**Kick-off: single-pad mechanical vacuum lifter**

Stone yards and sheet-metal shops want to crane flat slabs and sheets without slings that chip edges. They have no air line or mains lead at the hook. We will build a mechanical vacuum lifter: one pad, with the vacuum made by the crane's own pull. Plan for 300 a year.

**The load**
- Flat, airtight pieces of stone, metal or plastic, lying level, from 450 mm square, up to 270 kg.
- Sawn stone seeps. Allow 0.1 litre of air a minute, and hold the heaviest piece for 5 minutes before any warning.
- EN 13155 applies: the pad must hold at least twice the load. Each lifter is proof-loaded with 300 kg.

**Use**
- One operator steers with both hands and has none free for a control. The lifter must grip and let go by itself as the crane works, and must never let go while a load hangs.
- Each place for a hand must bear 250 N.
- The operator must be able to read the vacuum, and be warned by sound and light while there is still time to set down.
- The warning may use a battery of a kind sold everywhere, changed without opening the electronics.
- It works outdoors, in rain and stone dust.

**Fit**
- Crane hook: section up to 45 mm wide and 60 mm deep.
- It travels in a truck box 430 x 430 x 430 mm inside. The hook fitting may come off for that.
- Two people lift it into the box: 30 kg at most.

**Cost**
- Works cost of 900 euros or less, with all tooling spread over the first 600 lifters.

Processes and suppliers are open. Please come back with a layout, the load cases worked through, and a plain statement of what remains to be tested.

The designer's answer:

**What the hook must do**

The hook's pull has to make the vacuum, so a piston rises in a cylinder that stands on the pad. It stops when the suction on it equals the load plus the housings, about 12 kg. At 270 kg the hook pulls (270 + 24) x 9.81 = 2.9 kN.

The pad holds with the same vacuum on its own area. If that area is about twice the piston's, the factor of two holds at every load, friction apart, without adjustment.

**Sizing piston and pad together**

The piston's effective diameter is 214 mm, or 360 cm². At 270 kg it needs 2,766 N / 0.036 m² = 77 kPa. The pad seals at 310 mm, 755 cm², so it holds 5.8 kN against a load of 2.65 kN. Sealing at 300 mm, it would hold 2.05 times the load, and some 70 N of drag on the rising spindle would use up that margin.

- A 200 mm piston would need 97 kPa at the 300 kg proof load, which is nearly the whole atmosphere.
- A 260 mm piston would need a 360 mm pad for the factor of two. With the same 44 mm of soft lip all round, that is 448 mm across, too wide for the truck box.

The air shut in at the start is 0.43 to 0.58 litre: 3 to 5 mm under the pad, and about 0.2 litre round the piston. At 77 kPa it swells about fourfold, which takes 38 to 51 mm of travel. I give the piston 145 mm; the rest absorbs leakage.

**A piston that sinks by its own weight**

After setting down, the piston must return. A sliding seal on a 220 mm bore has 690 mm of lip. At a drag of 0.2 N/mm that is 138 N, more than the roughly 120 N that the moving parts weigh. It would also need a fine bore, kept free of stone dust.

A rolling diaphragm of fabric-reinforced nitrile, 1.2 mm thick, has no sliding seal. It rolls from the 220 mm bore onto a 208 mm sleeve. Its fold spans 6 mm, so the pull in it is only 0.08 MPa x 6 / 2 = 0.24 N/mm. Its two beads are clamped and squeezed by about 20%.

**Letting go without a hand**

A hand valve costs the operator a hand and can be opened under load. Instead, the spindle has 31 mm of free travel in the piston, and this works an alternating valve.

Two toothed sleeves inside the spindle face a 4 mm cross pin on the valve's shaft. Slackening the hook turns the pin 45 degrees, and hoisting turns it 45 more. The lower sleeve's notches are shallow and deep in turn:

- A shallow notch lifts the valve 5 mm, and the lifter rises alone.
- A deep notch stays 3 mm below the pin. The soft valve lip may flatten by 2 mm under vacuum and the pin still hangs free.

A taut hook holds the spindle up, so the valve can't index under load. The ramps stand at 47 degrees at mid-wall, so that the pin slides down them even when dry. The sleeves are case-hardened 16MnCr5.

**The path of the load**

The load goes from shackle to spindle, from its 70 mm collar to two steel lift stops, and so to the bottom piston. The valve carries none of it.

- The spindle is C45, ground and hard-chromed. Its weakest section, at the eye, has about 770 mm²: 4 MPa. Strength doesn't set its 52 mm diameter: that leaves 12 mm of wall round the 28 mm sleeves, for their set screws.
- The lift stops are 8 mm S355 with eight M10 screws. They bend at about 22 MPa.
- A PTFE washer lies on the collar. At a friction of 0.08, a slewing load slips at 2,880 N x 0.08 x 0.032 m = 7 Nm instead of wringing the diaphragm.
- A 65 mm bronze bush in the top housing guides the spindle.

**Castings for 300 a year**

The two housings and the lower and middle pistons are sand-cast A356, then turned. Cutting the cylinder housing from solid would start with a 350 mm billet of some 53 kg. A die-casting die at, say, 40,000 euros adds 67 euros to each lifter, and there are four castings. Iron is too heavy: this housing alone holds 2.3 litres of metal, so iron would add 10 kg and bring the lifter to 34 kg.

Sand casting asks for fillets, draft and walls of about 6 mm. The castings that hold vacuum are sealed with epoxy and leak-tested.

Flat pieces (clamp ring, lift stops, filter plate, hatch) are laser-cut and need no tools of their own. Seal, diaphragm and valve cover are compression-moulded nitrile. Handles and alarm case are milled 6061-T6.

**Grip on the sheet, grit and rain**

The 398 mm lip touches first and primes the pad. A heel, 2 mm higher, then lands and seals. The seal's tongue is squeezed 18% in a groove under the plate, and peels out for replacement.

Felt behind a screwed plate filters the air at the pad. The valve's seat stands 3 mm above a gutter that collects grit. Six vents rise inward at 40 degrees to keep rain out. Their 9 mm bores total 380 mm², more than the valve's 20 mm port.

**Warning before the vacuum falls**

The load sets the vacuum, so a leak first spends the stroke, and a vacuum switch alone would warn late. A magnet in the piston therefore closes a reed switch through the aluminium wall from 116 mm of stroke, with 29 mm left. The controller is also to warn if the vacuum falls 20% below its peak.

All wiring stays in one gasketed boss and case. The 9 V battery has its own bay and hatch. The sensor's port has a 0.3 mm orifice, so a lost hose lets in only about 0.01 litre a second. At 270 kg that leaves roughly a minute before the magnet closes the switch.

**Bought parts**

The shackle is a 5 t bow, chosen for its 76 mm opening rather than its strength. Screws, pins, O-ring, rod wiper, magnet, reed switch, sensor, display, sounder, lamp, battery and its snap are also bought.

**Order of assembly**

1. Build the valve into the spindle and set both sleeves.
2. Glue the magnet into the bottom piston and stand the spindle in it; fit lift stops and buffer.
3. Add O-ring, sleeve, diaphragm and clamp ring; tighten the tie screws.
4. Lower the piston into the cylinder. Fit the top housing with its wiper and bush, then the handles and shackle.
5. Fit filter and pad seal from below.
6. Wire the boss and fit the battery. Plug in the alarm case, hang it on its two pins and screw it on.
7. Leak-test and proof-load.

**Check against the brief**

The model that follows doesn't yet have the freer air path or the added room for seepage called for below. Both hold up its release.

- **270 kg at a factor of two:** to be tested. It is 2.19 by calculation without friction; some 240 N of drag on the rising spindle would use up that margin. With a light piece about 120 N would, so the drag itself must be measured.
- **300 kg proof load:** to be tested. It needs 85 kPa and at most about 85 mm of stroke in air of 101 kPa, or 106 mm at 98 kPa.
- **Seepage, 0.5 litre in 5 minutes:** missed on days of low air pressure, otherwise to be tested. At 270 kg about 0.55 litre fits before the warning in air of 101 kPa, but on a day of 98 kPa it can be only 0.44 litre, which misses. Before release the reed switch must move up, or the air shut in under the pad must shrink.
- **450 mm pieces:** met; the lip is 398 mm across.
- **No supply, no control:** met by the layout; only the alarm has a battery. Reliable indexing of the valve is to be tested.
- **Gripping and letting go as the crane works:** missed; it works only on a slow hook, and how slow isn't yet known.
- **No release under load:** met for the valve, which can't index on a taut hook. Holding against leaks is to be tested.
- **Handles, 250 N:** met by calculation, about 9 MPa in the legs and at most 13 MPa in the bar, where 6061-T6 yields at about 240 MPa, and 1.1 kN on each M6 screw, whose proof load is 11.6 kN in class 8.8. The gap for fingers behind each bar is 35 mm at its middle. A bar 15 mm closer in would load the screws less, but in a gap of 20 mm a gloved hand can jam beside a swinging load.
- **Readout and warning:** to be tested; the controller's firmware is still to be written.
- **Battery:** met; a 9 V 6LR61 behind its own hatch.
- **Rain and dust:** to be tested.
- **Hook:** met; the bow is 76 mm wide inside and leaves 83 mm of height above the spindle's head.
- **Truck box:** met; 398 x 398 x 384 mm without shackle.
- **30 kg:** met, 24 kg.
- **900 euros:** not costed. Sand casting, laser-cut plates and bought alarm units serve it, but parts, labour and a 600th of the patterns and moulds must be priced and added up before release.

Besides the seepage, the lifter has some weak spots, and one of them can't stay. The empty lifter must be landed slowly, so that air can leave through the valve, and hoisted slowly off a released load. Haste could start a grip with the stroke partly spent, or drag a released piece up and drop it. The air's way through valve and felt must therefore be sized for a set hook speed, marked on the lifter, and tested at that speed with the lightest sheet. At 5 m/min, for one, the piston moves 3 litres of air a second. The port, the valve's lift and the area of felt have to be worked out from that flow and from the little suction that such a sheet's weight allows. This may cost free travel in the spindle. The hook rises 176 mm before an empty lifter follows. Changing the diaphragm means taking off shackle and top housing.

design.py (build123d, millimetres) builds the pieces and their assembly, and ends with product, the parts list, where each made piece names the folder of its shop programs. Its other words: bodies: what moves as one, the first standing still; joins: how the copies of a body hold; joints: a tree, each at 0 in the pose drawn; after: joints that move first; holds_by: the pair that keeps a setting, or hand, or load; stops: copies that meet at the end of a range; followers: pushed along until they touch; cables: drawn only; order: each copy with the way it comes from, and how far; show: about six seconds of the product at work; slack: loose by nature, but captive; along: threaded on before the wire is fixed; slings: cloth or cord fast to two bodies; in_place: wound, tied or threaded where it sits; yearly: how many are made in a year; spec: the ratings, loads, sizes and flows of such a product; harnesses: wires and cables with their ends, holds and runs, cut to length; tolerances: datums, sizes and fits that matter, by piece. Part 1 of 2:

FILE: design.py
"""Single-pad mechanical vacuum lifter, 270 kg: the hook's pull draws a piston, and a cam valve grips and lets go in turn."""
from math import cos, pi, radians, tan

from build123d import *


RATED_KG, OWN_KG, HOUSINGS_KG, VACUUM = 270, 24, 12, 0.8  # bar
CLEAR = {3: 3.4, 4: 4.5, 6: 6.6, 10: 11}  # clearance holes
CORE = {3: 2.5, 4: 3.3, 5: 4.2, 6: 5, 10: 8.5}  # tap drills
DRAFT = 2
SLOPE = tan(radians(DRAFT))
UP, DOWN = (Align.CENTER, Align.CENTER, Align.MIN), (Align.CENTER, Align.CENTER, Align.MAX)

# Pad, with heights from the face of the load
LIP_D, LIP_TIP, LIP_ROOT = 398, 2, 6
PLATE_D, PLATE_TOP, RIM_T = 350, 24, 6
GUTTER_D, GUTTER_DEEP = 268, 3
PAD_D, SOLE, HEEL_W, HEEL_PROUD = 310, 5, 8, 3  # the lip primes the pad, and the heel, which lands 2 later, seals it
TONGUE_W, TONGUE_H, TONGUE_SQUEEZE, TONGUE_ROOM = 8, 7, 1.5, 2.5  # the groove whose flanks squeeze the seal
TONGUE_LEAD, SEAL_STRETCH = 2, 1.5  # moulded 1% small, the seal draws its tongue into the groove
FLOOR, INLET_PCD = 16, 22  # the inlet is a grid of holes, which backs the felt against the suction
FELT_D, FELT_T, FELT_SEAT = 40, 3, 2.5
FILTER_D, FILTER_T, FILTER_SEAT, FILTER_PCD, FILTER_HOLE = 70, 1.5, 4, 56, 8
RIM_Z, FILTER_Z = PLATE_TOP - RIM_T, SOLE + FILTER_SEAT

# Cylinder, top housing and handles
BARREL_D, WAIST_D, STEP_Z = 232, 226, 110
FLANGE_D, SEAM_Z, LOWER_T, UPPER_T = 275, 209, 13, 12
FLANGE_PCD, FLANGE_SCREWS, HEAD_SEAT_D, HEAD_SEAT = 255, 12, 11, 6.5
BORE_D, LOWER_BORE_D = 220, 213
REGISTER_D, REGISTER_DEEP, REGISTER_PLAY = 240, 5, 0.15
TOP_H, HUB_D, HUB_H, HUB_HOLE = 101, 90, 13, 54
ROOF_T, MOUTH_D, NOSE_D = 8, 222, 74
RIBS, RIB_END, RIB_H, RIB_W, RIB_R = 6, 111, 12, 20, 3
VENT_D, VENT_H, VENT_RISE, VENT_DEEP = 10, 72, 40, 16  # drilled uphill to keep rain out
VENT_SPOT, VENT_DRILL = 4.5, 9  # each mouth is a spot face, on whose floor the drill starts square
EDGE_BREAK = 0.5  # chamfers where a hand meets the hub and the screws' seats
GRIP_W, GRIP_REACH, GRIP_LEG, GRIP_BAR, GRIP_T, GRIP_R = 168, 163, 16, 12, 20, 3
GRIP_CORNER, GRIP_NOOK, GRIP_TIP, GRIP_H, GRIP_SEAT = 21, 12, 82, 90, 116
GRIP_SPOT, GRIP_THREAD, GRIP_PAD_D, GRIP_PAD_H, GRIP_PAD_AT = 78, 14, 28, 18, (72, 68)  # tapped pads under the roof
DOWEL_D, DOWEL_L, DOWEL_WALL, DOWEL_ROOM = 10, 20, 1, 1  # ISO 13337 spring pins round the screws keep the legs from sliding off the round wall
GRIP_X = (GRIP_W - GRIP_LEG) / 2

# Rolling diaphragm
SKIN, CLAMP_LIP, CLAMP_GAP, BEAD_W, BEAD_H, BEAD_ROOM, BEAD_PROUD = 1.2, 2, 1.6, 4, 2.5, 0.7, 0.6
FOLD_Z, ROLL_R = 118, 3
LIP_Z = SEAM_Z - REGISTER_DEEP

# Piston, with heights from its underside
STROKE = 145
PISTON_D, WEB_T, SKIRT_T, DECK_H, RIM_W = 211, 9, 8, 22, 9
SLEEVE_D, SLEEVE_BORE, SLEEVE_H, CROWN_T, CROWN_HOLE, LAND_D = 208, 196, 107, 10, 148, 182
RING_D, RING_T, TIE_PCD, TIES, TIE_BOSS, TIE_THREAD = 202, 6, 168, 8, 16, 13
CORD, GROOVE_W, GROOVE_DEEP = 3.5, 4.8, 2.8  # ISO 3601 static groove
SEAT_D, SEAT_H, PORT_D, WELL_D = 44, 12, 20, 58  # the valve's seat stands above a gutter, into which grit falls
LEDGE_H, CAGE_D, AIRWAY_W, AIRWAY_DEEP = 29, 116, 12, 36
STOP_T, STOP_HOLE, STOP_PCD, STOP_SCREWS, STOP_THREAD = 8, 57, 94, 8, 20
BUFFER_D, BUFFER_T = 76, 5  # lies round the spindle, between the heads of the stops' screws
MAGNET_D, MAGNET_T, MAGNET_PLAY, MAGNET_X = 15, 5, 0.2, -95  # on the alarm's side, in line with the airways
FOOT_GAP, SLEEVE_ROOM_D = 0.5, 191  # the sleeve stands on its columns, and its foot stays clear
GROOVE_H, CROWN_Z, COLUMN_H = (SKIRT_T + DECK_H) / 2, FLOOR + SKIRT_T + SLEEVE_H, DECK_H - SKIRT_T

# Spindle, with the height of its top from the face of the load
SPINDLE_D, SPINDLE_TOP, FLATS_H, FLATS_W, EYE_D, EYE_DOWN = 52, 384, 53, 30, 23, 28
SPINDLE_PLAY, CENTRE_D = 0.2, 5  # the chrome and the bush's press fit each take 0.04 of the play
COLLAR_D, COLLAR_T, COLLAR_PLAY, COLLAR_R, TAKE_UP = 70, 12, 0.5, 2, 31
PTFE_T = 2  # the collar turns on a PTFE washer, so that a slewing load doesn't wring the diaphragm
BUSH_D, BUSH_L, BUSH_TIGHT, BUSH_EDGE, BUSH_LEAD = 62, 65, 0.08, 0.5, 3
GREASE_W, GREASE_DEEP, GREASE_AT = 4, 1, (20, 45)  # grooves in the bush, packed with lithium grease
WIPER_D, WIPER_H, WIPER_LIP, WIPER_TIGHT = 60, 5, 2, 0.2
SPINDLE_Z, CAGE_H = FLOOR + LEDGE_H, LEDGE_H + COLLAR_T + PTFE_T + TAKE_UP
SPINDLE_L = SPINDLE_TOP - SPINDLE_Z
NOSE_H, BUSH_SEAT_H = FLOOR + CAGE_H + STOP_T + BUFFER_T + STROKE - SEAM_Z, TOP_H + HUB_H - WIPER_LIP - WIPER_H
BUSH_Z = SEAM_Z + BUSH_SEAT_H - BUSH_L

# Alternating valve; its cams and pin get a film of molybdenum grease, and also index dry
CAM_D, CAM_PLAY, CAM_BORE, CAMS_L, NOTCH_W = 28, 0.06, 14.5, 63, 5
RAMP_LEAD, RAMP_TURN, RAMP_DROP = 72, 66, 2  # a helix of 47 degrees at mid-wall, from just under the notch's centre
PIN_D, PIN_TIGHT, PIN_L, PIN_H, VALVE_LIFT, DEEP_SPARE = 4, 0.02, 26, 45, 5, 3
SET_IN, SET_L, SET_SEAT_D, SET_SEAT, DIMPLE_D, DIMPLE_DEEP = 6, 12, 7, 1.5, 6.2, 2
SHAFT_D, SHAFT_L, SHAFT_ROOM_D, SHAFT_ROOM = 14, 86, 16, 90
SWIVEL_D, SWIVEL_L, SWIVEL_PLAY, SWIVEL_THREAD = 9, 6.5, 0.2, 12
DISC_D, DISC_T, DISC_HUB_D, DISC_H, DISC_POCKET_D = 28, 4, 20, 10, 13
COVER_T, COVER_WALL = 2.5, 2
FLARE_D, FLARE_H, FLARE_T, FLARE_SINK = 38, 2.5, 0.9, 0.5  # a soft lip: the valve's own weight bends it onto the seat, and the vacuum lays it flat
PIN_PLAY = (NOTCH_W - PIN_D) / 2
SHALLOW_H, TOOTH_H = PIN_H - TAKE_UP + VALVE_LIFT + PIN_PLAY, RAMP_LEAD * RAMP_TURN / 360 - RAMP_DROP
LOWER_NOTCHES, UPPER_NOTCHES = (SHALLOW_H, SHALLOW_H - VALVE_LIFT - DEEP_SPARE), (CAMS_L - PIN_H,) * 2  # centres, from the sleeve's foot
DISC_Z = FLOOR + SEAT_H - FLARE_SINK + FLARE_H + COVER_T
SHAFT_Z = DISC_Z + DISC_H + PTFE_T
SHAFT_PIN_H = SPINDLE_Z + PIN_H - SHAFT_Z

# Screw-pin bow shackle, 5 t, for the crane's hook
BOW_WIRE, BOW_R, BOW_H, BOW_FLANK, BOW_NECK, BOW_TURN = 20, 48, 73, 80, 35, 27
LUG_D, LUG_W, BOLT_D, BOLT_HEAD_D, BOLT_HEAD, TAB = 36, 23, 22, 30, 7, (28, 36, 8)
LUG_Y = BOW_R - (BOW_FLANK + BOW_NECK) * (1 - cos(radians(BOW_TURN)))
SHACKLE_Z = SPINDLE_TOP - EYE_DOWN

# Alarm: x across its face, y up it and z out of the boss, from the middle of the case's back
BOSS_X, CASE_Z, CASE_W, CASE_H, CASE_T, CASE_R = -145, 108, 88, 160, 20, 5
CASE_SEAT_D, CASE_SEAT, CASE_THREAD = 7.5, 5, 12
WINDOW, WINDOW_R, WINDOW_BEVEL, WINDOW_Y = (56, 37), 3.5, 4, -8
SOUNDER_AT, SOUNDER_D, SOUNDER_PROUD, SOUNDER_THREAD, SOUNDER_HOLE = (10, -55), 38, 4, 30, 30.5
LAMP_AT, LAMP_THREAD = (-17, -37), 5
SOUNDER_L, LAMP_L = 14, 10
HATCH, HATCH_R, HATCH_T, HATCH_X, HATCH_Z, HATCH_PITCH, HATCH_THREAD = (22, 50), 3, 1.5, -130.5, 102, 40, 10
SEAL_T, SEAL_GAP, HATCH_PLAY, DRAIN_D = 1, 0.8, 0.3, 3  # gaskets under case and hatch; the drain also gives the sensor the outside air
FACE_T, BOARD_Z, BOARD_ROOM, DISPLAY_ROOM, ROOM_R = 5, 8, (80, 138), (63, 152), 5.5
BOSS_WALL, POCKET_R = 6, 14
CELL, CELL_DROP, BAY, BAY_R, BAY_L, BAY_END = (17.5, 26.5, 48.5), 1.2, (19, 32), 6.2, 58, 9  # IEC 6LR61; it lies low in its bay, and its leads above it
SNAP, SNAP_T, SNAP_R, CELL_R = (13, 25), 5.5, 5, 2.5  # the snap goes in first and draws its leads in straight, clear of the hatch
STUD_D, STUD_H, STUD_PITCH = 6, 3, 12.7  # the battery's terminals, both drawn as plain studs
SPRING_D, SPRING_WIRE, SPRING_FREE, SPRING_L, SPRING_SEAT_D = 11.5, 0.7, 24, 7, 12  # pushes the battery 15 out of its bay once the hatch is off
BOARD, BOARD_R, BOARD_T, BOARD_Y, BOARD_PITCH, BOARD_THREAD = (78, 78), 2, 1.6, 8, (70, 64), 7.5
DISPLAY, GASKET_T, HEADER_Y, HEADER_PITCH = (61, 44, 5), 3, 11, 2.54
SENSOR_AT, SENSOR, BARB_L, HOSE_D, HOSE_BORE = (-28, 24), (7, 7, 3.5), 6, 5, 3
TAP_X, TAP_Y, TAP_Z, TAP_PAD_D, TAP_THREAD, ELBOW, ELBOW_HEX, ORIFICE = -114, -28, 54, 14, 7, 10, 7, 0.3  # across from the sensor, so that the hose has its slack in one wide bend
# A leak spends the stroke before the vacuum falls: the piston's magnet closes a reed switch from 12 under this stroke (EN 13155)
WARN_STROKE, REED, REED_BAR, REED_FOOT, REED_PITCH, REED_THREAD, REED_X, REED_PAD = 128, (14, 23), 6, 3, 14, 6, -122, (20, 44)
BOARD_BACK, HATCH_SINK = BOARD_Z - BOARD_T, HATCH_T + SEAL_GAP
POCKET = (CASE_W - 2 * BOSS_WALL, CASE_H - 2 * BOSS_WALL)
HATCH_SEAT, HATCH_SEAT_R = [size + 2 * HATCH_PLAY for size in HATCH], HATCH_R + HATCH_PLAY
CELL_IN = HATCH_SINK + SNAP_T + CELL[2]
BOSS = Plane((BOSS_X, 0, CASE_Z), x_dir=(0, -1, 0), z_dir=(-1, 0, 0))
ALARM = BOSS.offset(SEAL_GAP)
SIDE = Plane((HATCH_X, -CASE_W / 2, HATCH_Z), x_dir=(1, 0, 0), z_dir=(0, -1, 0))
REED_SEAT = Plane((REED_X, (REED_BAR - REED[0]) / 2, FLOOR + MAGNET_T / 2 + WARN_STROKE), x_dir=(0, -1, 0), z_dir=(-1, 0, 0))

# Wiring, in the alarm's frame
PLUGS = {"battery": (27, 26), "reed": (-8, 34), "face": (-3, -25.5)}  # JST PH headers of 2, 3 and 4 ways, so that no plug is swapped; the last opens at the board's lower edge
LEAD_D, LEAD_AT, LEAD_DEEP = 8, (32, 8), 10  # the lead hole passes the battery's plug, and opens above the battery, just inside the hatch
ROOF_BEVEL = 4  # the bay's upper edge, which the leads cross
GROMMET_D, GROMMET_T, GROMMET_L, GROMMET_TIGHT = 10, 1, 3, 0.4
GROMMET_BORE, GROMMET_NOSE_D, GROMMET_REACH = 1.6, 3, 7  # it grips the leads, and its nose keeps them off the hole's inner edge
MOUNT_W, MOUNT_FOOT, BRIDGE_AT, BRIDGE_W, BRIDGE_H, BRIDGE_SLOT = 9, 2, 8, 3, 5, (3.5, 1.5)
MOUNT_X, MOUNT_Y, MOUNT_RIB, MOUNT_THREAD = 21, 40, 10, 7.5  # tie mounts for the leads of battery and reed switch, on a rib level with the switch's pad
WIRE, PAIR_D, LEAD_PITCH, SERVICE_LOOP = "AWG26", 2, 1.2, 95  # the loops let the case be held 70 off while it is plugged
PEG_D, PEG_L, PEG_WALL, PEG_PITCH, PEG_Y = 3, 12, 0.6, 66, 76  # once plugged, the case hangs on two spring pins, not on its leads, and can't slide and shear them
PEG_HOLE, PEG_MOUTH = 3.2, 4

# Hole patterns
FLANGE_HOLES = PolarLocations(FLANGE_PCD / 2, FLANGE_SCREWS).locations
TIE_HOLES = PolarLocations(TIE_PCD / 2, TIES, 180 / TIES).locations
STOP_HOLES = PolarLocations(STOP_PCD / 2, STOP_SCREWS, 180 / STOP_SCREWS).locations
FILTER_HOLES = PolarLocations(FILTER_PCD / 2, 3).locations
INLET_HOLES = [Pos(0, 0), *PolarLocations(INLET_PCD / 2, 6).locations]
CASE_HOLES = GridLocations(CASE_W - 2 * CASE_R, CASE_H - 2 * CASE_R, 2, 2).locations
PEG_HOLES = [Pos(0, PEG_Y) * p for p in GridLocations(PEG_PITCH, 0, 2, 1)]
BOARD_HOLES = [Pos(0, BOARD_Y) * p for p in GridLocations(*BOARD_PITCH, 2, 2)]
HEADER_PINS = [Pos(0, HEADER_Y) * p for p in GridLocations(HEADER_PITCH, 0, 4, 1)]
HATCH_HOLES = GridLocations(0, HATCH_PITCH, 1, 2).locations
REED_HOLES = [Pos(REED_BAR / 2, 0) * p for p in GridLocations(0, REED_PITCH, 1, 2)]
VENTS = [p * Pos(0, 0, VENT_H) * Rot(0, 90 + VENT_RISE, 0) for p in PolarLocations(BARREL_D / 2, RIBS, 90)]
GRIP_HOLES = [Rot(0, 0, turn) * Pos(x, -GRIP_SPOT, GRIP_H) * Rot(90, 0, 0) for turn in (0, 180) for x in (-GRIP_X, GRIP_X)]
SET_HOLES = [Rot(0, 0, turn) * Pos(0, 0, h) * Rot(0, 90, 0) for turn, h in ((90, SET_IN), (45, CAMS_L - SET_IN))]
TAP_HOLE = Pos(TAP_X, TAP_Y, TAP_Z) * Rot(0, -90, 180)
LEAD_HOLE = BOSS.location * Pos(*LEAD_AT)
MOUNT_HOLES = [BOSS.location * Pos(0, MOUNT_Y, BOSS_X - REED_X) * p for p in PolarLocations(MOUNT_X, 2)]
DRAIN_HOLE = Pos(0, -CASE_H / 2, DRAIN_D) * Rot(90, 0, 0)


def section(corners, plane=Plane.XZ):
    """A closed outline; a third number rounds that corner."""
    with BuildSketch(plane) as sketch:
        Polygon(*[c[:2] for c in corners], align=None)
        for u, v, radius in (c for c in corners if len(c) == 3):
            fillet(sketch.vertices().sort_by_distance((u, v, 0))[0], radius)
    return sketch.sketch


def tapped_hole(m, thread):
    """A blind thread at its major diameter, downward from the origin, and the tap drill's run beyond it."""
    r, drilled = CORE[m] / 2, thread + 3 * (m - CORE[m])
    with BuildPart() as room:
        revolve(section([(0, 0), (m / 2, 0), (m / 2, -thread), (r, -thread), (r, -drilled), (0, -drilled - 0.6 * r)]), Axis.Z)
    return room.part


# Half sections of the cylinder housing
CYLINDER_SOLE = [(0, FILTER_Z + FELT_SEAT), (FELT_D / 2, FILTER_Z + FELT_SEAT), (FELT_D / 2, FILTER_Z), (FILTER_D / 2 + 1, FILTER_Z), (FILTER_D / 2 + 1, SOLE)]
CYLINDER_RIM = [(PAD_D / 2, SOLE, 3), (PAD_D / 2, RIM_Z - TONGUE_H, 1), (PAD_D / 2 - TONGUE_W, RIM_Z - TONGUE_H), (PAD_D / 2 - TONGUE_W, RIM_Z),
                (PLATE_D / 2, RIM_Z, 1), (PLATE_D / 2, PLATE_TOP, 2)]
CYLINDER_SKIN = [(GUTTER_D / 2, PLATE_TOP, 4), (GUTTER_D / 2 - 5, PLATE_TOP - GUTTER_DEEP, 4), (WAIST_D / 2, PLATE_TOP - GUTTER_DEEP, 5),
                 (WAIST_D / 2, STEP_Z - 3, 3), (BARREL_D / 2, STEP_Z, 2), (BARREL_D / 2, SEAM_Z - LOWER_T, 3)]
CYLINDER_FLANGE = [(FLANGE_D / 2, SEAM_Z - LOWER_T, 1.5), (FLANGE_D / 2, SEAM_Z, 0.8)]
CYLINDER_BEAD = [(REGISTER_D / 2, SEAM_Z), (REGISTER_D / 2, LIP_Z - BEAD_H), (REGISTER_D / 2 - BEAD_W, LIP_Z - BEAD_H), (REGISTER_D / 2 - BEAD_W, LIP_Z)]
CYLINDER_BORE = [(BORE_D / 2, LIP_Z, ROLL_R), (BORE_D / 2, STEP_Z + 4), (LOWER_BORE_D / 2, STEP_Z - 4), (LOWER_BORE_D / 2, FLOOR), (0, FLOOR)]


def cylinder_casting(corners, stock=0):
    """The barrel of that half section, with the alarm's boss, its pocket and the battery bay."""
    front, foot, deep = BOSS.offset(stock), RIM_Z - CASE_Z, 50
    face, roof, bevel = BOSS_X - stock, HATCH_Z + HATCH[1] / 2, ROOF_BEVEL + stock
    with BuildPart() as boss:
        extrude(section([(-CASE_W / 2, foot), (CASE_W / 2, foot), (CASE_W / 2, CASE_H / 2, CASE_R), (-CASE_W / 2, CASE_H / 2, CASE_R)], front), -deep)
        with BuildSketch(front) as pocket:
            RectangleRounded(*POCKET, POCKET_R)
            with Locations((CASE_W / 2, HATCH_Z - CASE_Z)):
                RectangleRounded(2 * (BAY_L + BAY_END), HATCH[1], BOSS_WALL, mode=Mode.SUBTRACT)
        extrude(amount=-deep, mode=Mode.SUBTRACT)
        extrude(section([(face, roof - bevel), (face + bevel, roof), (face, roof)]), POCKET[0] / 2, both=True, mode=Mode.SUBTRACT)
        with Locations(TAP_HOLE * Pos(0, 0, stock)):
            Cylinder(TAP_PAD_D / 2, 12, align=DOWN)
        with BuildSketch(REED_SEAT):
            RectangleRounded(*REED_PAD, 3)
        with BuildSketch(BOSS.offset(BOSS_X - REED_X)), Locations((0, MOUNT_Y)):
            Rectangle(POCKET[0], MOUNT_RIB)
        extrude(amount=-16)
        Cylinder(WAIST_D / 2 - 1, SEAM_Z, align=UP, mode=Mode.SUBTRACT)
    with BuildPart() as casting:
        revolve(section(corners), Axis.Z)
        add(boss.part)
        fillet([e for e in casting.edges(Select.NEW).filter_by(Axis.Z) if abs(e.center().Y) > CASE_W / 2 - 1 and e.length > CASE_W / 2], 2)
        fillet([e for e in casting.edges().filter_by(GeomType.CIRCLE) if abs(e.center().Z - CASE_Z - MOUNT_Y) < MOUNT_RIB], 3)
        with BuildSketch(SIDE):
            RectangleRounded(BAY[0] - 2 * stock, BAY[1] - 2 * stock, BAY_R)
        extrude(amount=stock - BAY_L, mode=Mode.SUBTRACT)
    return casting.part


def make_cylinder_housing():
    blind, hatch, reed, mount = tapped_hole(4, CASE_THREAD), tapped_hole(4, HATCH_THREAD), tapped_hole(3, REED_THREAD), tapped_hole(3, MOUNT_THREAD)
    with BuildPart() as housing:
        add(cylinder_casting(CYLINDER_SOLE + CYLINDER_RIM + CYLINDER_SKIN + CYLINDER_FLANGE + CYLINDER_BEAD + CYLINDER_BORE))
        with Locations((0, 0, SEAM_Z)), Locations(FLANGE_HOLES):
            Hole(6 / 2, LOWER_T + 1)
        with Locations((0, 0, FLOOR)), Locations(FILTER_HOLES):
            Hole(4 / 2, FLOOR)
        with Locations((0, 0, FLOOR)), Locations(INLET_HOLES):
            Hole(FILTER_HOLE / 2, FLOOR)
        with Locations(BOSS), Locations(CASE_HOLES):
            add(blind, mode=Mode.SUBTRACT)
        with Locations(BOSS), Locations(PEG_HOLES):
            Hole(PEG_D / 2, PEG_L / 2)
        with Locations(REED_SEAT), Locations(REED_HOLES):
            add(reed, mode=Mode.SUBTRACT)
        with Locations(MOUNT_HOLES):
            add(mount, mode=Mode.SUBTRACT)
        with BuildSketch(SIDE):
            RectangleRounded(*HATCH_SEAT, HATCH_SEAT_R)
        extrude(amount=-HATCH_SINK, mode=Mode.SUBTRACT)
        with Locations(SIDE):
            Cylinder(SPRING_SEAT_D / 2, CELL_IN + SPRING_L, align=DOWN, mode=Mode.SUBTRACT)
        with Locations(SIDE.offset(-HATCH_SINK)), Locations(HATCH_HOLES):
            add(hatch, mode=Mode.SUBTRACT)
        with Locations(LEAD_HOLE):
            Hole(LEAD_D / 2, LEAD_DEEP)
            with Locations((0, 0, -LEAD_DEEP)):  # the drill's point
                Cone(0, LEAD_D / 2, 0.18 * LEAD_D, align=DOWN, mode=Mode.SUBTRACT)
        with Locations(TAP_HOLE):  # M5 port for the sensor, below the diaphragm
            Hole(5 / 2, TAP_THREAD)
            Hole(CORE[5] / 2, 2 * TAP_THREAD)
    return housing.part


# Half sections of the top housing, from the seam
SPIGOT_H, CEILING, HUB_TOP = CLAMP_GAP - REGISTER_DEEP, TOP_H - ROOF_T, TOP_H + HUB_H
TOP_FLANGE = [(MOUTH_D / 2, SPIGOT_H), ((REGISTER_D - REGISTER_PLAY) / 2, SPIGOT_H, 0.8), ((REGISTER_D - REGISTER_PLAY) / 2, 0), (FLANGE_D / 2, 0, 0.8)]
TOP_WALL = [(FLANGE_D / 2, UPPER_T, 1.5), (BARREL_D / 2, UPPER_T, 3), (BARREL_D / 2, TOP_H, 3)]
TOP_HUB = [(HUB_D / 2 + SLOPE * HUB_H, TOP_H, 5), (HUB_D / 2, HUB_TOP - EDGE_BREAK), (HUB_D / 2 - EDGE_BREAK, HUB_TOP), (HUB_HOLE / 2 + EDGE_BREAK, HUB_TOP)]
TOP_BORE = [(HUB_HOLE / 2, HUB_TOP - EDGE_BREAK), (HUB_HOLE / 2, BUSH_SEAT_H + WIPER_H), (WIPER_D / 2, BUSH_SEAT_H + WIPER_H), (WIPER_D / 2, BUSH_SEAT_H),
            (BUSH_D / 2, BUSH_SEAT_H), (BUSH_D / 2, NOSE_H + BUSH_LEAD), (BUSH_D / 2 + BUSH_EDGE, NOSE_H)]
TOP_INSIDE = [(NOSE_D / 2, NOSE_H), (NOSE_D / 2 + SLOPE * (CEILING - NOSE_H), CEILING, 5), (MOUTH_D / 2 - SLOPE * (CEILING - SPIGOT_H), CEILING, 5)]


def top_casting(corners):
    """The cup of that half section, with its ribs and the pads for the handles' screws."""
    ridge = Vector(HUB_D / 2 - RIB_END, 0, RIB_H)
    with BuildPart() as rib:
        with BuildSketch(Plane((RIB_END, 0, TOP_H), x_dir=(0, 1, 0), z_dir=ridge.normalized() * -1)) as flank:
            Trapezoid(RIB_W, RIB_H, 60, align=(Align.CENTER, Align.MAX))
            fillet(flank.vertices().group_by(Axis.Y)[-1], RIB_R)
        extrude(amount=-ridge.length - 4)
        split(bisect_by=Plane.XY.offset(TOP_H - 1))
    with BuildPart() as casting:
        revolve(section(corners), Axis.Z)
        with PolarLocations(0, RIBS, 90):
            add(rib.part)
        fillet(casting.edges().filter_by(GeomType.LINE).filter_by_position(Axis.Z, TOP_H - 0.1, TOP_H + 0.1), RIB_R)
        with Locations((0, 0, GRIP_H - GRIP_PAD_H / 2)), GridLocations(2 * GRIP_PAD_AT[0], 2 * GRIP_PAD_AT[1], 2, 2):
            Cone(GRIP_PAD_D / 2, GRIP_PAD_D / 2 + SLOPE * GRIP_PAD_H, GRIP_PAD_H, align=UP)
    return casting.part


def make_top_housing():
    blind = tapped_hole(6, GRIP_THREAD)
    with BuildPart() as housing:
        add(top_casting(TOP_FLANGE + TOP_WALL + TOP_HUB + TOP_BORE + TOP_INSIDE))
        with Locations((0, 0, UPPER_T)), Locations(FLANGE_HOLES):
            CounterBoreHole(CLEAR[6] / 2, HEAD_SEAT_D / 2, HEAD_SEAT, UPPER_T + 1)
        chamfer(housing.edges(Select.LAST).filter_by(GeomType.CIRCLE).group_by(Axis.Z)[-1], EDGE_BREAK)
        with Locations(VENTS):  # tumbling breaks the edges of their oval mouths
            CounterBoreHole(VENT_DRILL / 2, VENT_D / 2, VENT_SPOT, VENT_DEEP)
        with Locations(GRIP_HOLES):
            Cylinder(DOWEL_D / 2, DOWEL_L, align=UP, mode=Mode.SUBTRACT)
            add(blind, mode=Mode.SUBTRACT)
    return housing.part


def grip_side(x, y, cut, radius):
    """One edge of the handle's plan, from leg to leg."""
    return [(-x, -GRIP_X), (-x, cut - y, radius), (cut - x, -y, radius), (x - cut, -y, radius), (x, cut - y, radius), (x, -GRIP_X)]


GRIP_OUTER, GRIP_INNER = grip_side(GRIP_W / 2, GRIP_REACH, GRIP_CORNER, 5), grip_side(GRIP_W / 2 - GRIP_LEG, GRIP_REACH - GRIP_BAR, GRIP_NOOK, 10)


def make_handle():
    with BuildPart() as handle:
        extrude(section(GRIP_OUTER + GRIP_INNER[::-1], Plane.XY), GRIP_T / 2, both=True)
        fillet(handle.edges().filter_by(Plane.XY).filter_by_position(Axis.Y, -GRIP_REACH, -GRIP_TIP), GRIP_R)
        split(bisect_by=Plane.XZ.offset(GRIP_TIP))
        Cylinder(BARREL_D / 2, GRIP_T, mode=Mode.SUBTRACT)
        with Locations(Plane.XZ.offset(GRIP_REACH)), GridLocations(2 * GRIP_X, 0, 2, 1):
            CounterBoreHole(CLEAR[6] / 2, HEAD_SEAT_D / 2, GRIP_REACH - GRIP_SEAT)
        with Locations(Plane.XZ.offset(GRIP_SPOT)), GridLocations(2 * GRIP_X, 0, 2, 1):
            Hole(DOWEL_D / 2, DOWEL_L + DOWEL_ROOM)
    return handle.part


def make_pad_seal():
    bore, heel, under = PAD_D / 2 - SEAL_STRETCH, SOLE - HEEL_PROUD, RIM_Z - TONGUE_H - TONGUE_SQUEEZE
    root = bore - TONGUE_W + TONGUE_ROOM
    tongue = [(root, RIM_Z), (root, under + TONGUE_LEAD), (root + TONGUE_LEAD, under), (bore, under)]
    with BuildPart() as seal:
        revolve(section([*tongue, (bore, heel, 1), (PAD_D / 2 + HEEL_W, heel, 2), (PLATE_D / 2 - LIP_ROOT - 2, RIM_Z - LIP_ROOT + 1, 2),
                         (LIP_D / 2 - LIP_TIP, 0), (LIP_D / 2, 0), (LIP_D / 2, LIP_TIP, 1), (PLATE_D / 2 - 1, RIM_Z)]), Axis.Z)
    return seal.part


def make_diaphragm():
    """The air presses its fold down; it rolls from the bore onto the sleeve."""
    # The polyester cloth in the nitrile is not drawn
    bore, sleeve, crown, fold = BORE_D / 2, SLEEVE_D / 2, CROWN_Z - CLAMP_GAP, (BORE_D - SLEEVE_D) / 4 - 0.1
    rim, eye, bead, high = REGISTER_D / 2 - BEAD_ROOM, LAND_D / 2 + BEAD_ROOM, BEAD_W - 2 * BEAD_ROOM, BEAD_H + BEAD_PROUD
    air = [(rim, LIP_Z + CLAMP_LIP), (bore - SKIN, LIP_Z + CLAMP_LIP, ROLL_R + SKIN), (bore - SKIN, FOLD_Z + SKIN, fold - SKIN),
           (sleeve + SKIN, FOLD_Z + SKIN, fold - SKIN), (sleeve + SKIN, crown + CLAMP_LIP, ROLL_R + SKIN), (eye, crown + CLAMP_LIP)]
    vacuum = [(eye, crown - high), (eye + bead, crown - high), (eye + bead, crown), (sleeve, crown, ROLL_R), (sleeve, FOLD_Z, fold),
              (bore, FOLD_Z, fold), (bore, LIP_Z, ROLL_R), (rim - bead, LIP_Z), (rim - bead, LIP_Z - high), (rim, LIP_Z - high)]
    with BuildPart() as diaphragm:
        revolve(section(air + vacuum), Axis.Z)
    return diaphragm.part


# Half sections of the bottom piston
SPIGOT_R, GROOVE_R = (SLEEVE_BORE - REGISTER_PLAY) / 2, SLEEVE_BORE / 2 - GROOVE_DEEP
PISTON_SKIRT = [(PISTON_D / 2 - 1.5, 0), (PISTON_D / 2, 1.5), (PISTON_D / 2, SKIRT_T)]
PISTON_SPIGOT = [(SPIGOT_R, SKIRT_T), (SPIGOT_R, DECK_H - 1), (SPIGOT_R - 1, DECK_H)]
PISTON_DECK = [(SLEEVE_BORE / 2 - RIM_W, DECK_H), (SLEEVE_BORE / 2 - RIM_W - SLOPE * (DECK_H - WEB_T), WEB_T, 3), (CAGE_D / 2 + SLOPE * (CAGE_H - WEB_T), WEB_T, 5), (CAGE_D / 2, CAGE_H)]
PISTON_GUIDE = [((COLLAR_D + COLLAR_PLAY) / 2 + 1, CAGE_H), ((COLLAR_D + COLLAR_PLAY) / 2, CAGE_H - 1), ((COLLAR_D + COLLAR_PLAY) / 2, LEDGE_H)]
PISTON_WELL = [(WELL_D / 2, LEDGE_H), (WELL_D / 2 - SLOPE * (LEDGE_H - WEB_T), WEB_T, 3), (SEAT_D / 2 + SLOPE * (SEAT_H - WEB_T), WEB_T, 2), (SEAT_D / 2, SEAT_H)]
PISTON_PORT = [(PORT_D / 2, SEAT_H), (PORT_D / 2, 0)]


def piston_casting(corners, stock=0):
    """The plate of that half section, with the bosses for the tie screws."""
    root, top = TIE_BOSS / 2 + SLOPE * (DECK_H - WEB_T), DECK_H + stock
    with BuildPart() as boss:
        revolve(section([(0, SKIRT_T), (root + 5, SKIRT_T), (root, SKIRT_T + 0.5, 4), (TIE_BOSS / 2 - SLOPE * stock, top), (0, top)]), Axis.Z)
    with BuildPart() as casting:
        revolve(section(corners), Axis.Z)
        with Locations(TIE_HOLES):
            add(boss.part)
    return casting.part


def make_bottom_piston():
    tie, stop = tapped_hole(6, TIE_THREAD), tapped_hole(10, STOP_THREAD)
    with BuildPart() as piston:
        add(piston_casting(PISTON_SKIRT + PISTON_SPIGOT + PISTON_DECK + PISTON_GUIDE + PISTON_WELL + PISTON_PORT))
        with BuildSketch(Plane.XZ), Locations((GROOVE_R + CORD, GROOVE_H)):
            Rectangle(2 * CORD, GROOVE_W)
        revolve(axis=Axis.Z, mode=Mode.SUBTRACT)
        with Locations((0, 0, DECK_H)), Locations(TIE_HOLES):
            add(tie, mode=Mode.SUBTRACT)
        with Locations((0, 0, CAGE_H)):
            Box(PISTON_D, AIRWAY_W, AIRWAY_DEEP, align=DOWN, mode=Mode.SUBTRACT)
            with Locations(STOP_HOLES):
                add(stop, mode=Mode.SUBTRACT)
        with Locations((MAGNET_X, 0)):
            Cylinder((MAGNET_D + MAGNET_PLAY) / 2, MAGNET_T + MAGNET_PLAY, align=UP, mode=Mode.SUBTRACT)
    return piston.part


SLEEVE_INSIDE = [(CROWN_HOLE / 2, SLEEVE_H), (CROWN_HOLE / 2, COLUMN_H), (SLEEVE_BORE / 2, COLUMN_H, 1), (SLEEVE_BORE / 2, FOOT_GAP + 3), (SLEEVE_BORE / 2 + 1, FOOT_GAP)]
SLEEVE_OUTSIDE = [(SLEEVE_D / 2, FOOT_GAP), (SLEEVE_D / 2, SLEEVE_H - CLAMP_GAP, ROLL_R), (LAND_D / 2, SLEEVE_H - CLAMP_GAP), (LAND_D / 2, SLEEVE_H)]


def sleeve_room():
    """The cored hollow under the crown; the tie screws clamp through the columns that it leaves."""
    with BuildPart() as room:
        with BuildSketch(Plane.XY.offset(SKIRT_T)) as plan:
            Circle(SLEEVE_ROOM_D / 2)
            with Locations(TIE_HOLES), Locations((TIE_BOSS / 2, 0)):
                SlotCenterToCenter(TIE_BOSS, TIE_BOSS, mode=Mode.SUBTRACT)
            fillet([v for v in plan.vertices() if Vector(v.X, v.Y).length > SLEEVE_ROOM_D / 2 - 0.1 and abs(v.Y) > 1], 5)
        extrude(amount=SLEEVE_H - CROWN_T - SKIRT_T, taper=DRAFT / 2)
        fillet(room.faces().sort_by(Axis.Z)[-1].edges(), 3)
    return room.part


def make_middle_piston():
    room = sleeve_room()
    with BuildPart() as sleeve:
        revolve(section(SLEEVE_INSIDE + SLEEVE_OUTSIDE), Axis.Z)
        add(room, mode=Mode.SUBTRACT)
        with BuildSketch(Plane.XY.offset(SLEEVE_H - CLAMP_GAP)):
            Circle(LAND_D / 2 + BEAD_W)
            Circle(LAND_D / 2, mode=Mode.SUBTRACT)
        extrude(amount=-BEAD_H, mode=Mode.SUBTRACT)
        with Locations(TIE_HOLES):
            Hole(CLEAR[6] / 2)
    return sleeve.part


def make_top_piston():
    with BuildPart() as ring:
        Cylinder(RING_D / 2, RING_T, align=UP)
        Hole(CROWN_HOLE / 2)
        with Locations(TIE_HOLES):
            Hole(CLEAR[6] / 2)
    return ring.part


def make_lift_stop():
    with BuildPart() as stop:
        Cylinder(CAGE_D / 2, STOP_T, align=UP)
        Hole(STOP_HOLE / 2)
        with Locations(STOP_HOLES):
            Hole(CLEAR[10] / 2)
        split(bisect_by=Plane.ZX.offset(AIRWAY_W / 2))
    return stop.part


def make_ring(outside, inside, high):
    with BuildPart() as ring:
        Cylinder(outside / 2, high, align=UP)
        Hole(inside / 2)
    return ring.part


def make_buffer():
    return make_ring(BUFFER_D, HUB_HOLE, BUFFER_T)


def make_collar_washer():
    return make_ring(COLLAR_D, SPINDLE_D + 2 * COLLAR_R, PTFE_T)


ROD_R = (SPINDLE_D - SPINDLE_PLAY) / 2
SPINDLE_OUTSIDE = [(COLLAR_D / 2 - 1, 0), (COLLAR_D / 2, 1), (COLLAR_D / 2, COLLAR_T - 0.5), (COLLAR_D / 2 - 0.5, COLLAR_T), (ROD_R, COLLAR_T, COLLAR_R), (ROD_R, SPINDLE_L - 0.5), (ROD_R - 0.5, SPINDLE_L)]
SPINDLE_BORE = [(SHAFT_ROOM_D / 2, CAMS_L), (CAM_D / 2, CAMS_L), (CAM_D / 2, 0.5), (CAM_D / 2 + 0.5, 0)]


def make_spindle():
    ends = [(CENTRE_D / 2, SPINDLE_L), (0, SPINDLE_L - CENTRE_D / 2), (0, SHAFT_ROOM + 0.18 * SHAFT_ROOM_D), (SHAFT_ROOM_D / 2, SHAFT_ROOM)]
    with BuildPart() as spindle:
        revolve(section(SPINDLE_OUTSIDE + ends + SPINDLE_BORE), Axis.Z)
        with Locations((0, 0, SPINDLE_L)), GridLocations(0, FLATS_W + SPINDLE_D, 1, 2):
            Box(SPINDLE_D, SPINDLE_D, FLATS_H, align=DOWN, mode=Mode.SUBTRACT)
        with Locations(Plane.XZ), Locations((0, SPINDLE_L - EYE_DOWN)):
            Hole(EYE_D / 2)
        with Locations(SET_HOLES):
            Cylinder(6 / 2, COLLAR_D, align=UP, mode=Mode.SUBTRACT)
        with Locations(SET_HOLES), Locations((0, 0, ROD_R - SET_SEAT)):
            Cylinder(SET_SEAT_D / 2, COLLAR_D, align=UP, mode=Mode.SUBTRACT)
    return spindle.part


BUSH_R = (BUSH_D + BUSH_TIGHT) / 2
BUSH_OUTSIDE = [(BUSH_R - BUSH_EDGE, BUSH_L), (BUSH_R, BUSH_L - BUSH_LEAD), (BUSH_R, BUSH_EDGE), (BUSH_R - BUSH_EDGE, 0)]
BUSH_INSIDE = [(SPINDLE_D / 2 + BUSH_EDGE, 0), (SPINDLE_D / 2, BUSH_EDGE), (SPINDLE_D / 2, BUSH_L - BUSH_EDGE), (SPINDLE_D / 2 + BUSH_EDGE, BUSH_L)]


def make_guide_bush():
    with BuildPart() as bush:
        revolve(section(BUSH_OUTSIDE + BUSH_INSIDE), Axis.Z)
        with Locations([(0, 0, h) for h in GREASE_AT]):
            Cylinder(SPINDLE_D / 2 + GREASE_DEEP, GREASE_W, mode=Mode.SUBTRACT)
    return bush.part


def cam_sleeve(notches, hand):
    """Four notches, of two depths in turn, each with one upright wall and one helical ramp; hand is 1 for a right-hand helix."""
    foot, length, rise = notches[0] - RAMP_DROP, notches[0] + TOOTH_H, RAMP_LEAD * (RAMP_TURN + 5) / 360
    inner, outer = CAM_BORE / 2 - 1, CAM_D / 2 + 1
    with BuildPart() as ramp:
        with BuildLine() as helix:
            Helix(RAMP_LEAD, rise, outer, center=(0, 0, foot), lefthand=hand < 0)
        sweep(section([(inner, foot), (outer, foot), (outer, length + 1), (inner, length + 1)]), helix.line, is_frenet=True)
    with BuildPart() as cam:
        Cylinder((CAM_D - CAM_PLAY) / 2, length, align=UP)
        Hole(CAM_BORE / 2)
        for turn, centre in zip((0, 90), notches):
            with BuildSketch(Plane.YZ.rotated((0, 0, turn))), Locations((0, centre - NOTCH_W / 2)):
                SlotOverall(length, NOTCH_W, rotation=90, align=(Align.MIN, Align.CENTER))
            extrude(amount=CAM_D, both=True, mode=Mode.SUBTRACT)
        with PolarLocations(0, 4):
            add(ramp.part, mode=Mode.SUBTRACT)
        with Locations(Plane.YZ.offset((CAM_D - CAM_PLAY) / 2)), Locations((0, SET_IN)):
            Hole(DIMPLE_D / 2, DIMPLE_DEEP)
    return cam.part


def make_lower_cam():
    return cam_sleeve(LOWER_NOTCHES, -1)


def make_upper_cam():
    return cam_sleeve(UPPER_NOTCHES, 1)


SHAFT_OUTSIDE = [(SWIVEL_D / 2 - SWIVEL_PLAY / 2, -SWIVEL_L), (SWIVEL_D / 2 - SWIVEL_PLAY / 2, 0), (SHAFT_D / 2, 0), (SHAFT_D / 2, SHAFT_L - 1), (SHAFT_D / 2 - 1, SHAFT_L)]


def make_valve_shaft():
    blind = tapped_hole(6, SWIVEL_THREAD)
    with BuildPart() as shaft:
        revolve(section([(0, -SWIVEL_L), *SHAFT_OUTSIDE, (0, SHAFT_L)]), Axis.Z)
        with Locations(Pos(0, 0, -SWIVEL_L) * Rot(180, 0, 0)):
            add(blind, mode=Mode.SUBTRACT)
        with Locations(Plane.YZ), Locations((0, SHAFT_PIN_H)):
            Hole((PIN_D - PIN_TIGHT) / 2)
    return shaft.part


def make_swivel_washer():
    return make_ring(SHAFT_D, SWIVEL_D, PTFE_T)


DISC_POCKET = DISC_H + PTFE_T - SWIVEL_L + SWIVEL_PLAY


def make_valve_plate():
    """It swivels on the shaft under a PTFE washer, so that the cams need not turn the rubber on its seat."""
    with BuildPart() as plate:
        Cylinder(DISC_D / 2, DISC_T, align=UP)
        Cylinder(DISC_HUB_D / 2, DISC_H, align=UP)
        Hole(SWIVEL_D / 2)
        Hole(DISC_POCKET_D / 2, DISC_POCKET)
    return plate.part


def make_valve_cover():
    r, rim, top, tip = DISC_D / 2, DISC_D / 2 + COVER_WALL, DISC_T + COVER_WALL, -COVER_T - FLARE_H
    lip = [(rim - 1, -COVER_T), (FLARE_D / 2 - 0.5, tip), (FLARE_D / 2, tip), (FLARE_D / 2, tip + FLARE_T), (rim, FLARE_T / 2 - COVER_T)]
    with BuildPart() as cover:
        revolve(section([(0, -COVER_T), *lip, (rim, top), (r - COVER_WALL, top), (r - COVER_WALL, DISC_T), (r, DISC_T), (r, 0), (0, 0)]), Axis.Z)
    return cover.part


def make_filter_plate():
    with BuildPart() as plate:
        Cylinder(FILTER_D / 2, FILTER_T, align=UP)
        with Locations(INLET_HOLES):
            Hole(FILTER_HOLE / 2)
        with Locations(FILTER_HOLES):
            Hole(CLEAR[4] / 2)
    return plate.part


def make_filter_pad():
    with BuildPart() as pad:
        Cylinder(FELT_D / 2, FELT_T, align=UP)
    return pad.part


def make_alarm_case():
    blind = tapped_hole(3, BOARD_THREAD)
    with BuildPart() as case:
        with BuildSketch():
            RectangleRounded(CASE_W, CASE_H, CASE_R)
        extrude(amount=CASE_T)
        with BuildSketch(), Locations((0, WINDOW_Y)):
            RectangleRounded(*WINDOW, WINDOW_R)
        extrude(amount=CASE_T, mode=Mode.SUBTRACT)
        chamfer(case.faces().sort_by(Axis.Z)[-1].inner_wires()[0].edges(), WINDOW_BEVEL)
        for room, deep in ((BOARD_ROOM, BOARD_Z), (DISPLAY_ROOM, CASE_T - FACE_T)):
            with BuildSketch():
                RectangleRounded(*room, ROOM_R)
            extrude(amount=deep, mode=Mode.SUBTRACT)
        with Locations((0, 0, CASE_T)):
            with Locations(CASE_HOLES):
                CounterBoreHole(CLEAR[4] / 2, CASE_SEAT_D / 2, CASE_SEAT)
            with Locations(SOUNDER_AT):
                Hole(SOUNDER_HOLE / 2)
            with Locations(LAMP_AT):
                Hole(LAMP_THREAD / 2)
        with Locations(BOARD_HOLES), Locations(Pos(0, 0, BOARD_Z) * Rot(180, 0, 0)):
            add(blind, mode=Mode.SUBTRACT)
        with Locations(PEG_HOLES), Locations(Rot(180, 0, 0)):
            CounterSinkHole(PEG_HOLE / 2, PEG_MOUTH / 2, PEG_L / 2, 90)
        with Locations(DRAIN_HOLE):
            Hole(DRAIN_D / 2, BOSS_WALL)
    return case.part


def make_case_gasket():
    with BuildPart() as gasket:
        with BuildSketch():
            RectangleRounded(CASE_W, CASE_H, CASE_R)
            RectangleRounded(*POCKET, POCKET_R, mode=Mode.SUBTRACT)
        extrude(amount=SEAL_T)
        with Locations(CASE_HOLES):
            Hole(CLEAR[4] / 2)
        with Locations(PEG_HOLES):
            Hole(PEG_MOUTH / 2)
    return gasket.part


def make_alarm_board():
    """Its parts face the boss: z points into the lifter, and x runs against the case's."""
    with BuildPart() as board:
        with BuildSketch():
            with Locations((0, BOARD_Y)):
                RectangleRounded(*BOARD, BOARD_R)
            with Locations(BOARD_HOLES):
                Circle(3.2 / 2, mode=Mode.SUBTRACT)
            with Locations(HEADER_PINS):
                Circle(1 / 2, mode=Mode.SUBTRACT)
        extrude(amount=BOARD_T)
    return board.part


def make_display_gasket():
    with BuildPart() as gasket:
        with BuildSketch():
            RectangleRounded(DISPLAY[0] + 1, DISPLAY[1], 1)
            RectangleRounded(*WINDOW, WINDOW_R, mode=Mode.SUBTRACT)
        extrude(amount=GASKET_T)
    return gasket.part


def hatch_plate(thickness):
    with BuildPart() as plate:
        with BuildSketch():
            RectangleRounded(*HATCH, HATCH_R)
        extrude(amount=thickness)
        with Locations(HATCH_HOLES):
            Hole(CLEAR[4] / 2)
    return plate.part


def make_hatch():
    return hatch_plate(HATCH_T)


def make_hatch_gasket():
    return hatch_plate(SEAL_T)


def make_battery_spring():
    return make_ring(SPRING_D, SPRING_D - 2 * SPRING_WIRE, SPRING_L)


# Bought parts
SCREW_HEADS = {("ISO4762", 4): (7, 4, 3), ("ISO4762", 6): (10, 6, 5), ("ISO4762", 10): (16, 10, 8), ("ISO7380", 4): (7.6, 2.2, 2.5), ("ISO7380", 6): (10.5, 3.3, 4),
               ("ISO7045", 3): (5.6, 2.4, 3), ("ISO4026", 6): (0, 0, 3)}  # across, high, drive
SCREWS = {"Flange screw": ("ISO4762", 6, 20), "Tie screw": ("ISO4762", 6, 110), "Stop screw, thread lock": ("ISO4762", 10, 25), "Handle screw": ("ISO4762", 6, 50),
          "Case screw": ("ISO4762", 4, 25), "Valve screw, thread lock": ("ISO7380", 6, 12), "Filter screw, thread lock": ("ISO7380", 4, 8), "Hatch screw": ("ISO7380", 4, 10),
          "Board screw": ("ISO7045", 3, 8), "Reed screw": ("ISO7045", 3, 8), "Mount screw": ("ISO7045", 3, 8), "Cam screw, thread lock": ("ISO4026", 6, SET_L)}
WASHER_T = 1.6


def make_screw(kind, m, length):
    across, high, drive = SCREW_HEADS[kind, m]
    with BuildPart() as screw:
        Cylinder(m / 2, length, align=DOWN)
        chamfer(screw.edges().sort_by(Axis.Z)[0], m / 10)
        if high:
            Cylinder(across / 2, high, align=UP)
            fillet(screw.edges().sort_by(Axis.Z)[-1], high * (0.1 if kind == "ISO4762" else 0.7))
        with BuildSketch(Plane.XY.offset(high)):
            if kind == "ISO7045":
                Rectangle(drive, m / 4)
                Rectangle(m / 4, drive)
            else:
                RegularPolygon(drive / 2, 6, major_radius=False)
        extrude(amount=-(high or m) / 2, mode=Mode.SUBTRACT)
    return screw.part


def make_o_ring(bore, cord):
    with BuildPart() as ring:
        Torus((bore + cord) / 2, cord / 2)
    return ring.part


def make_wiper():
    """Its lip fills the gap between spindle and hub."""
    heel, lip, top = SPINDLE_D / 2 + 0.5, ROD_R - WIPER_TIGHT, WIPER_H + WIPER_LIP
    with BuildPart() as wiper:
        revolve(section([(heel, 0), (WIPER_D / 2, 0), (WIPER_D / 2, WIPER_H), (HUB_HOLE / 2, WIPER_H), (heel, top), (lip, top), (heel, WIPER_H - 1)]), Axis.Z)
    return wiper.part


def make_round(d, length, edge):
    """The cam's pin, or the magnet."""
    with BuildPart() as pin:
        Cylinder(d / 2, length, align=UP)
        chamfer(pin.edges().filter_by(GeomType.CIRCLE), edge)
    return pin.part

def make_shackle_bow():
    with BuildPart() as bow:
        with BuildLine(Plane.YZ) as path:
            crown = CenterArc((0, BOW_H), BOW_R, 0, 90)
            flank = JernArc(crown @ 0, (0, -1), BOW_FLANK, -BOW_TURN)
            neck = JernArc(flank @ 1, flank % 1, BOW_NECK, BOW_TURN)
            Line(neck @ 1, (LUG_Y, 0))
        with BuildSketch(Plane.XZ), Locations((0, BOW_H + BOW_R)):
            Circle(BOW_WIRE / 2)
        sweep(path=path.line)
        y0, y1 = LUG_Y - LUG_W / 2, LUG_Y + LUG_W / 2
        revolve(section([(0, y0), (LUG_D / 2, y0, 7), (LUG_D / 2, y1, 5), (0, y1)], Plane.XY), Axis.Y)
        mirror(about=Plane.XZ)
        with Locations(Plane.XZ):
            Hole(BOLT_D / 2)
            Cylinder(BOLT_D / 2 + 0.25, 2 * BOW_R, align=DOWN, mode=Mode.SUBTRACT)
    return bow.part


def make_shackle_pin():
    y, (long, wide, thick) = LUG_Y + LUG_W / 2, TAB
    with BuildPart() as pin:
        revolve(section([(0, -y - 1), (BOLT_D / 2, -y - 1, 1.5), (BOLT_D / 2, y), (BOLT_HEAD_D / 2, y), (BOLT_HEAD_D / 2, y + BOLT_HEAD, 3), (0, y + BOLT_HEAD)], Plane.XY), Axis.Y)
        with BuildSketch(Plane.YZ):
            root = y + BOLT_HEAD
            with BuildLine():
                Polyline((root + long * 0.6, -wide / 2), (root - 1, -BOLT_D / 2), (root - 1, BOLT_D / 2), (root + long * 0.6, wide / 2))
                ThreePointArc((root + long * 0.6, wide / 2), (root + long, 0), (root + long * 0.6, -wide / 2))
            make_face()
            with Locations((root + long / 2, 0)):
                Circle(thick / 2, mode=Mode.SUBTRACT)
        extrude(amount=thick / 2, both=True)
    return pin.part


def make_display():
    with BuildPart() as display:
        with Locations((0, WINDOW_Y)):
            Box(*DISPLAY, align=UP)
        with Locations(HEADER_PINS):
            Cylinder(0.8 / 2, 2 * BOARD_T, align=DOWN)
    return display.part


def make_sounder():
    r, high = SOUNDER_D / 2, SOUNDER_PROUD
    with BuildPart() as sounder:
        revolve(section([(0, -SOUNDER_L), (SOUNDER_THREAD / 2, -SOUNDER_L), (SOUNDER_THREAD / 2, 0), (r, 0), (r, high, 2), (r - 4, high), (r - 5, high - 1.5), (2, high - 1.5), (2, 0), (0, 0)]), Axis.Z)
    return sounder.part


def make_lamp():
    with BuildPart() as lamp:
        revolve(section([(0, -LAMP_L), (LAMP_THREAD / 2, -LAMP_L), (LAMP_THREAD / 2, 0), (3, 0), (3, 4, 2), (0, 4)]), Axis.Z)
    return lamp.part


def make_sensor():
    with BuildPart() as sensor:
        Box(*SENSOR, align=UP)
        Cylinder(HOSE_BORE / 2 + 0.1, SENSOR[2] + BARB_L, align=UP)
        with Locations((0, 0, SENSOR[2])):
            Cylinder(1, BARB_L, align=UP, mode=Mode.SUBTRACT)
    return sensor.part


def make_reed():
    with BuildPart() as reed:
        Box(*REED, REED_FOOT, align=UP)
        with Locations(((REED_BAR - REED[0]) / 2, 0)):
            Box(REED_BAR, REED[1], REED_BAR, align=UP)
        with Locations(REED_HOLES):
            Hole(CLEAR[3] / 2)
    return reed.part


def make_elbow():
    """A socket tightens its stud from the front. Should the hose come off, the orifice lets in only 0.01 litre a second."""
    with BuildPart() as elbow:
        Box(ELBOW, ELBOW, ELBOW, align=UP)
        Cylinder(5 / 2, TAP_THREAD - 2, align=DOWN)
        with BuildSketch(Plane.XY.offset(ELBOW)):
            RegularPolygon(ELBOW_HEX / 2, 6, major_radius=False)
        extrude(amount=3)
        with Locations(Plane.XZ), Locations((0, ELBOW / 2)):
            Cylinder(HOSE_BORE / 2 + 0.1, ELBOW / 2 + BARB_L, align=UP)
            Cylinder(1, 2 * ELBOW, align=UP, mode=Mode.SUBTRACT)
        Cylinder(1.25, ELBOW / 2 + 1.5, align=UP, mode=Mode.SUBTRACT)
        Hole(ORIFICE / 2, ELBOW / 2)
    return elbow.part


def make_grommet():
    """Its slit is not drawn."""
    bore, shank = GROMMET_BORE / 2, (LEAD_D + GROMMET_TIGHT) / 2
    with BuildPart() as grommet:
        revolve(section([(bore, -GROMMET_REACH), (GROMMET_NOSE_D / 2, -GROMMET_REACH), (shank, -GROMMET_L), (shank, 0),
                         (GROMMET_D / 2, 0), (GROMMET_D / 2, GROMMET_T), (bore, GROMMET_T)]), Axis.Z)
    return grommet.part


def make_case_pin():
    """Its slit is not drawn."""
    with BuildPart() as pin:
        add(make_round(PEG_D, PEG_L, PEG_WALL / 2))
        Hole(PEG_D / 2 - PEG_WALL)
    return pin.part


def make_tie_mount():
    """The leads lie along y on its bridge, beside the screw."""
    with BuildPart() as mount:
        with BuildSketch():
            Circle(MOUNT_W / 2)
            Rectangle(BRIDGE_AT, MOUNT_W, align=(Align.MIN, Align.CENTER))
        extrude(amount=MOUNT_FOOT)
        Hole(CLEAR[3] / 2)
        with Locations((BRIDGE_AT, 0)):
            Box(BRIDGE_W, MOUNT_W, BRIDGE_H, align=UP)
        fillet(mount.edges().filter_by(Axis.X).group_by(Axis.Z)[-1], 1)
        with Locations((BRIDGE_AT, 0, MOUNT_FOOT)):
            Box(BRIDGE_W, *BRIDGE_SLOT, align=UP, mode=Mode.SUBTRACT)
    return mount.part


def make_cell_block(size, radius, length, studs_at, mode):
    """The battery with its studs, or the snap with its sockets."""
    with BuildPart() as block:
        with BuildSketch():
            RectangleRounded(*size, radius)
        extrude(amount=length)
        with Locations((0, 0, studs_at)), GridLocations(0, STUD_PITCH, 1, 2):
            Cylinder(STUD_D / 2, STUD_H, align=UP, mode=mode)
    return block.part


if __name__ == "__main__":
    screw = {name: make_screw(*size) for name, size in SCREWS.items()}
    handle, lift_stop, tie_mount, case_pin = make_handle(), make_lift_stop(), make_tie_mount(), make_case_pin()
    flip, seam, alarm, side = Rot(180, 0, 0), Pos(0, 0, SEAM_Z), ALARM.location, SIDE.location
    foot, shaft, cage = Pos(0, 0, SPINDLE_Z), Pos(0, 0, SHAFT_Z) * Rot(0, 0, -45), Pos(0, 0, FLOOR + CAGE_H)
    cell, can = side * Pos(0, -CELL_DROP, -HATCH_SINK) * flip, CELL[2] - STUD_H
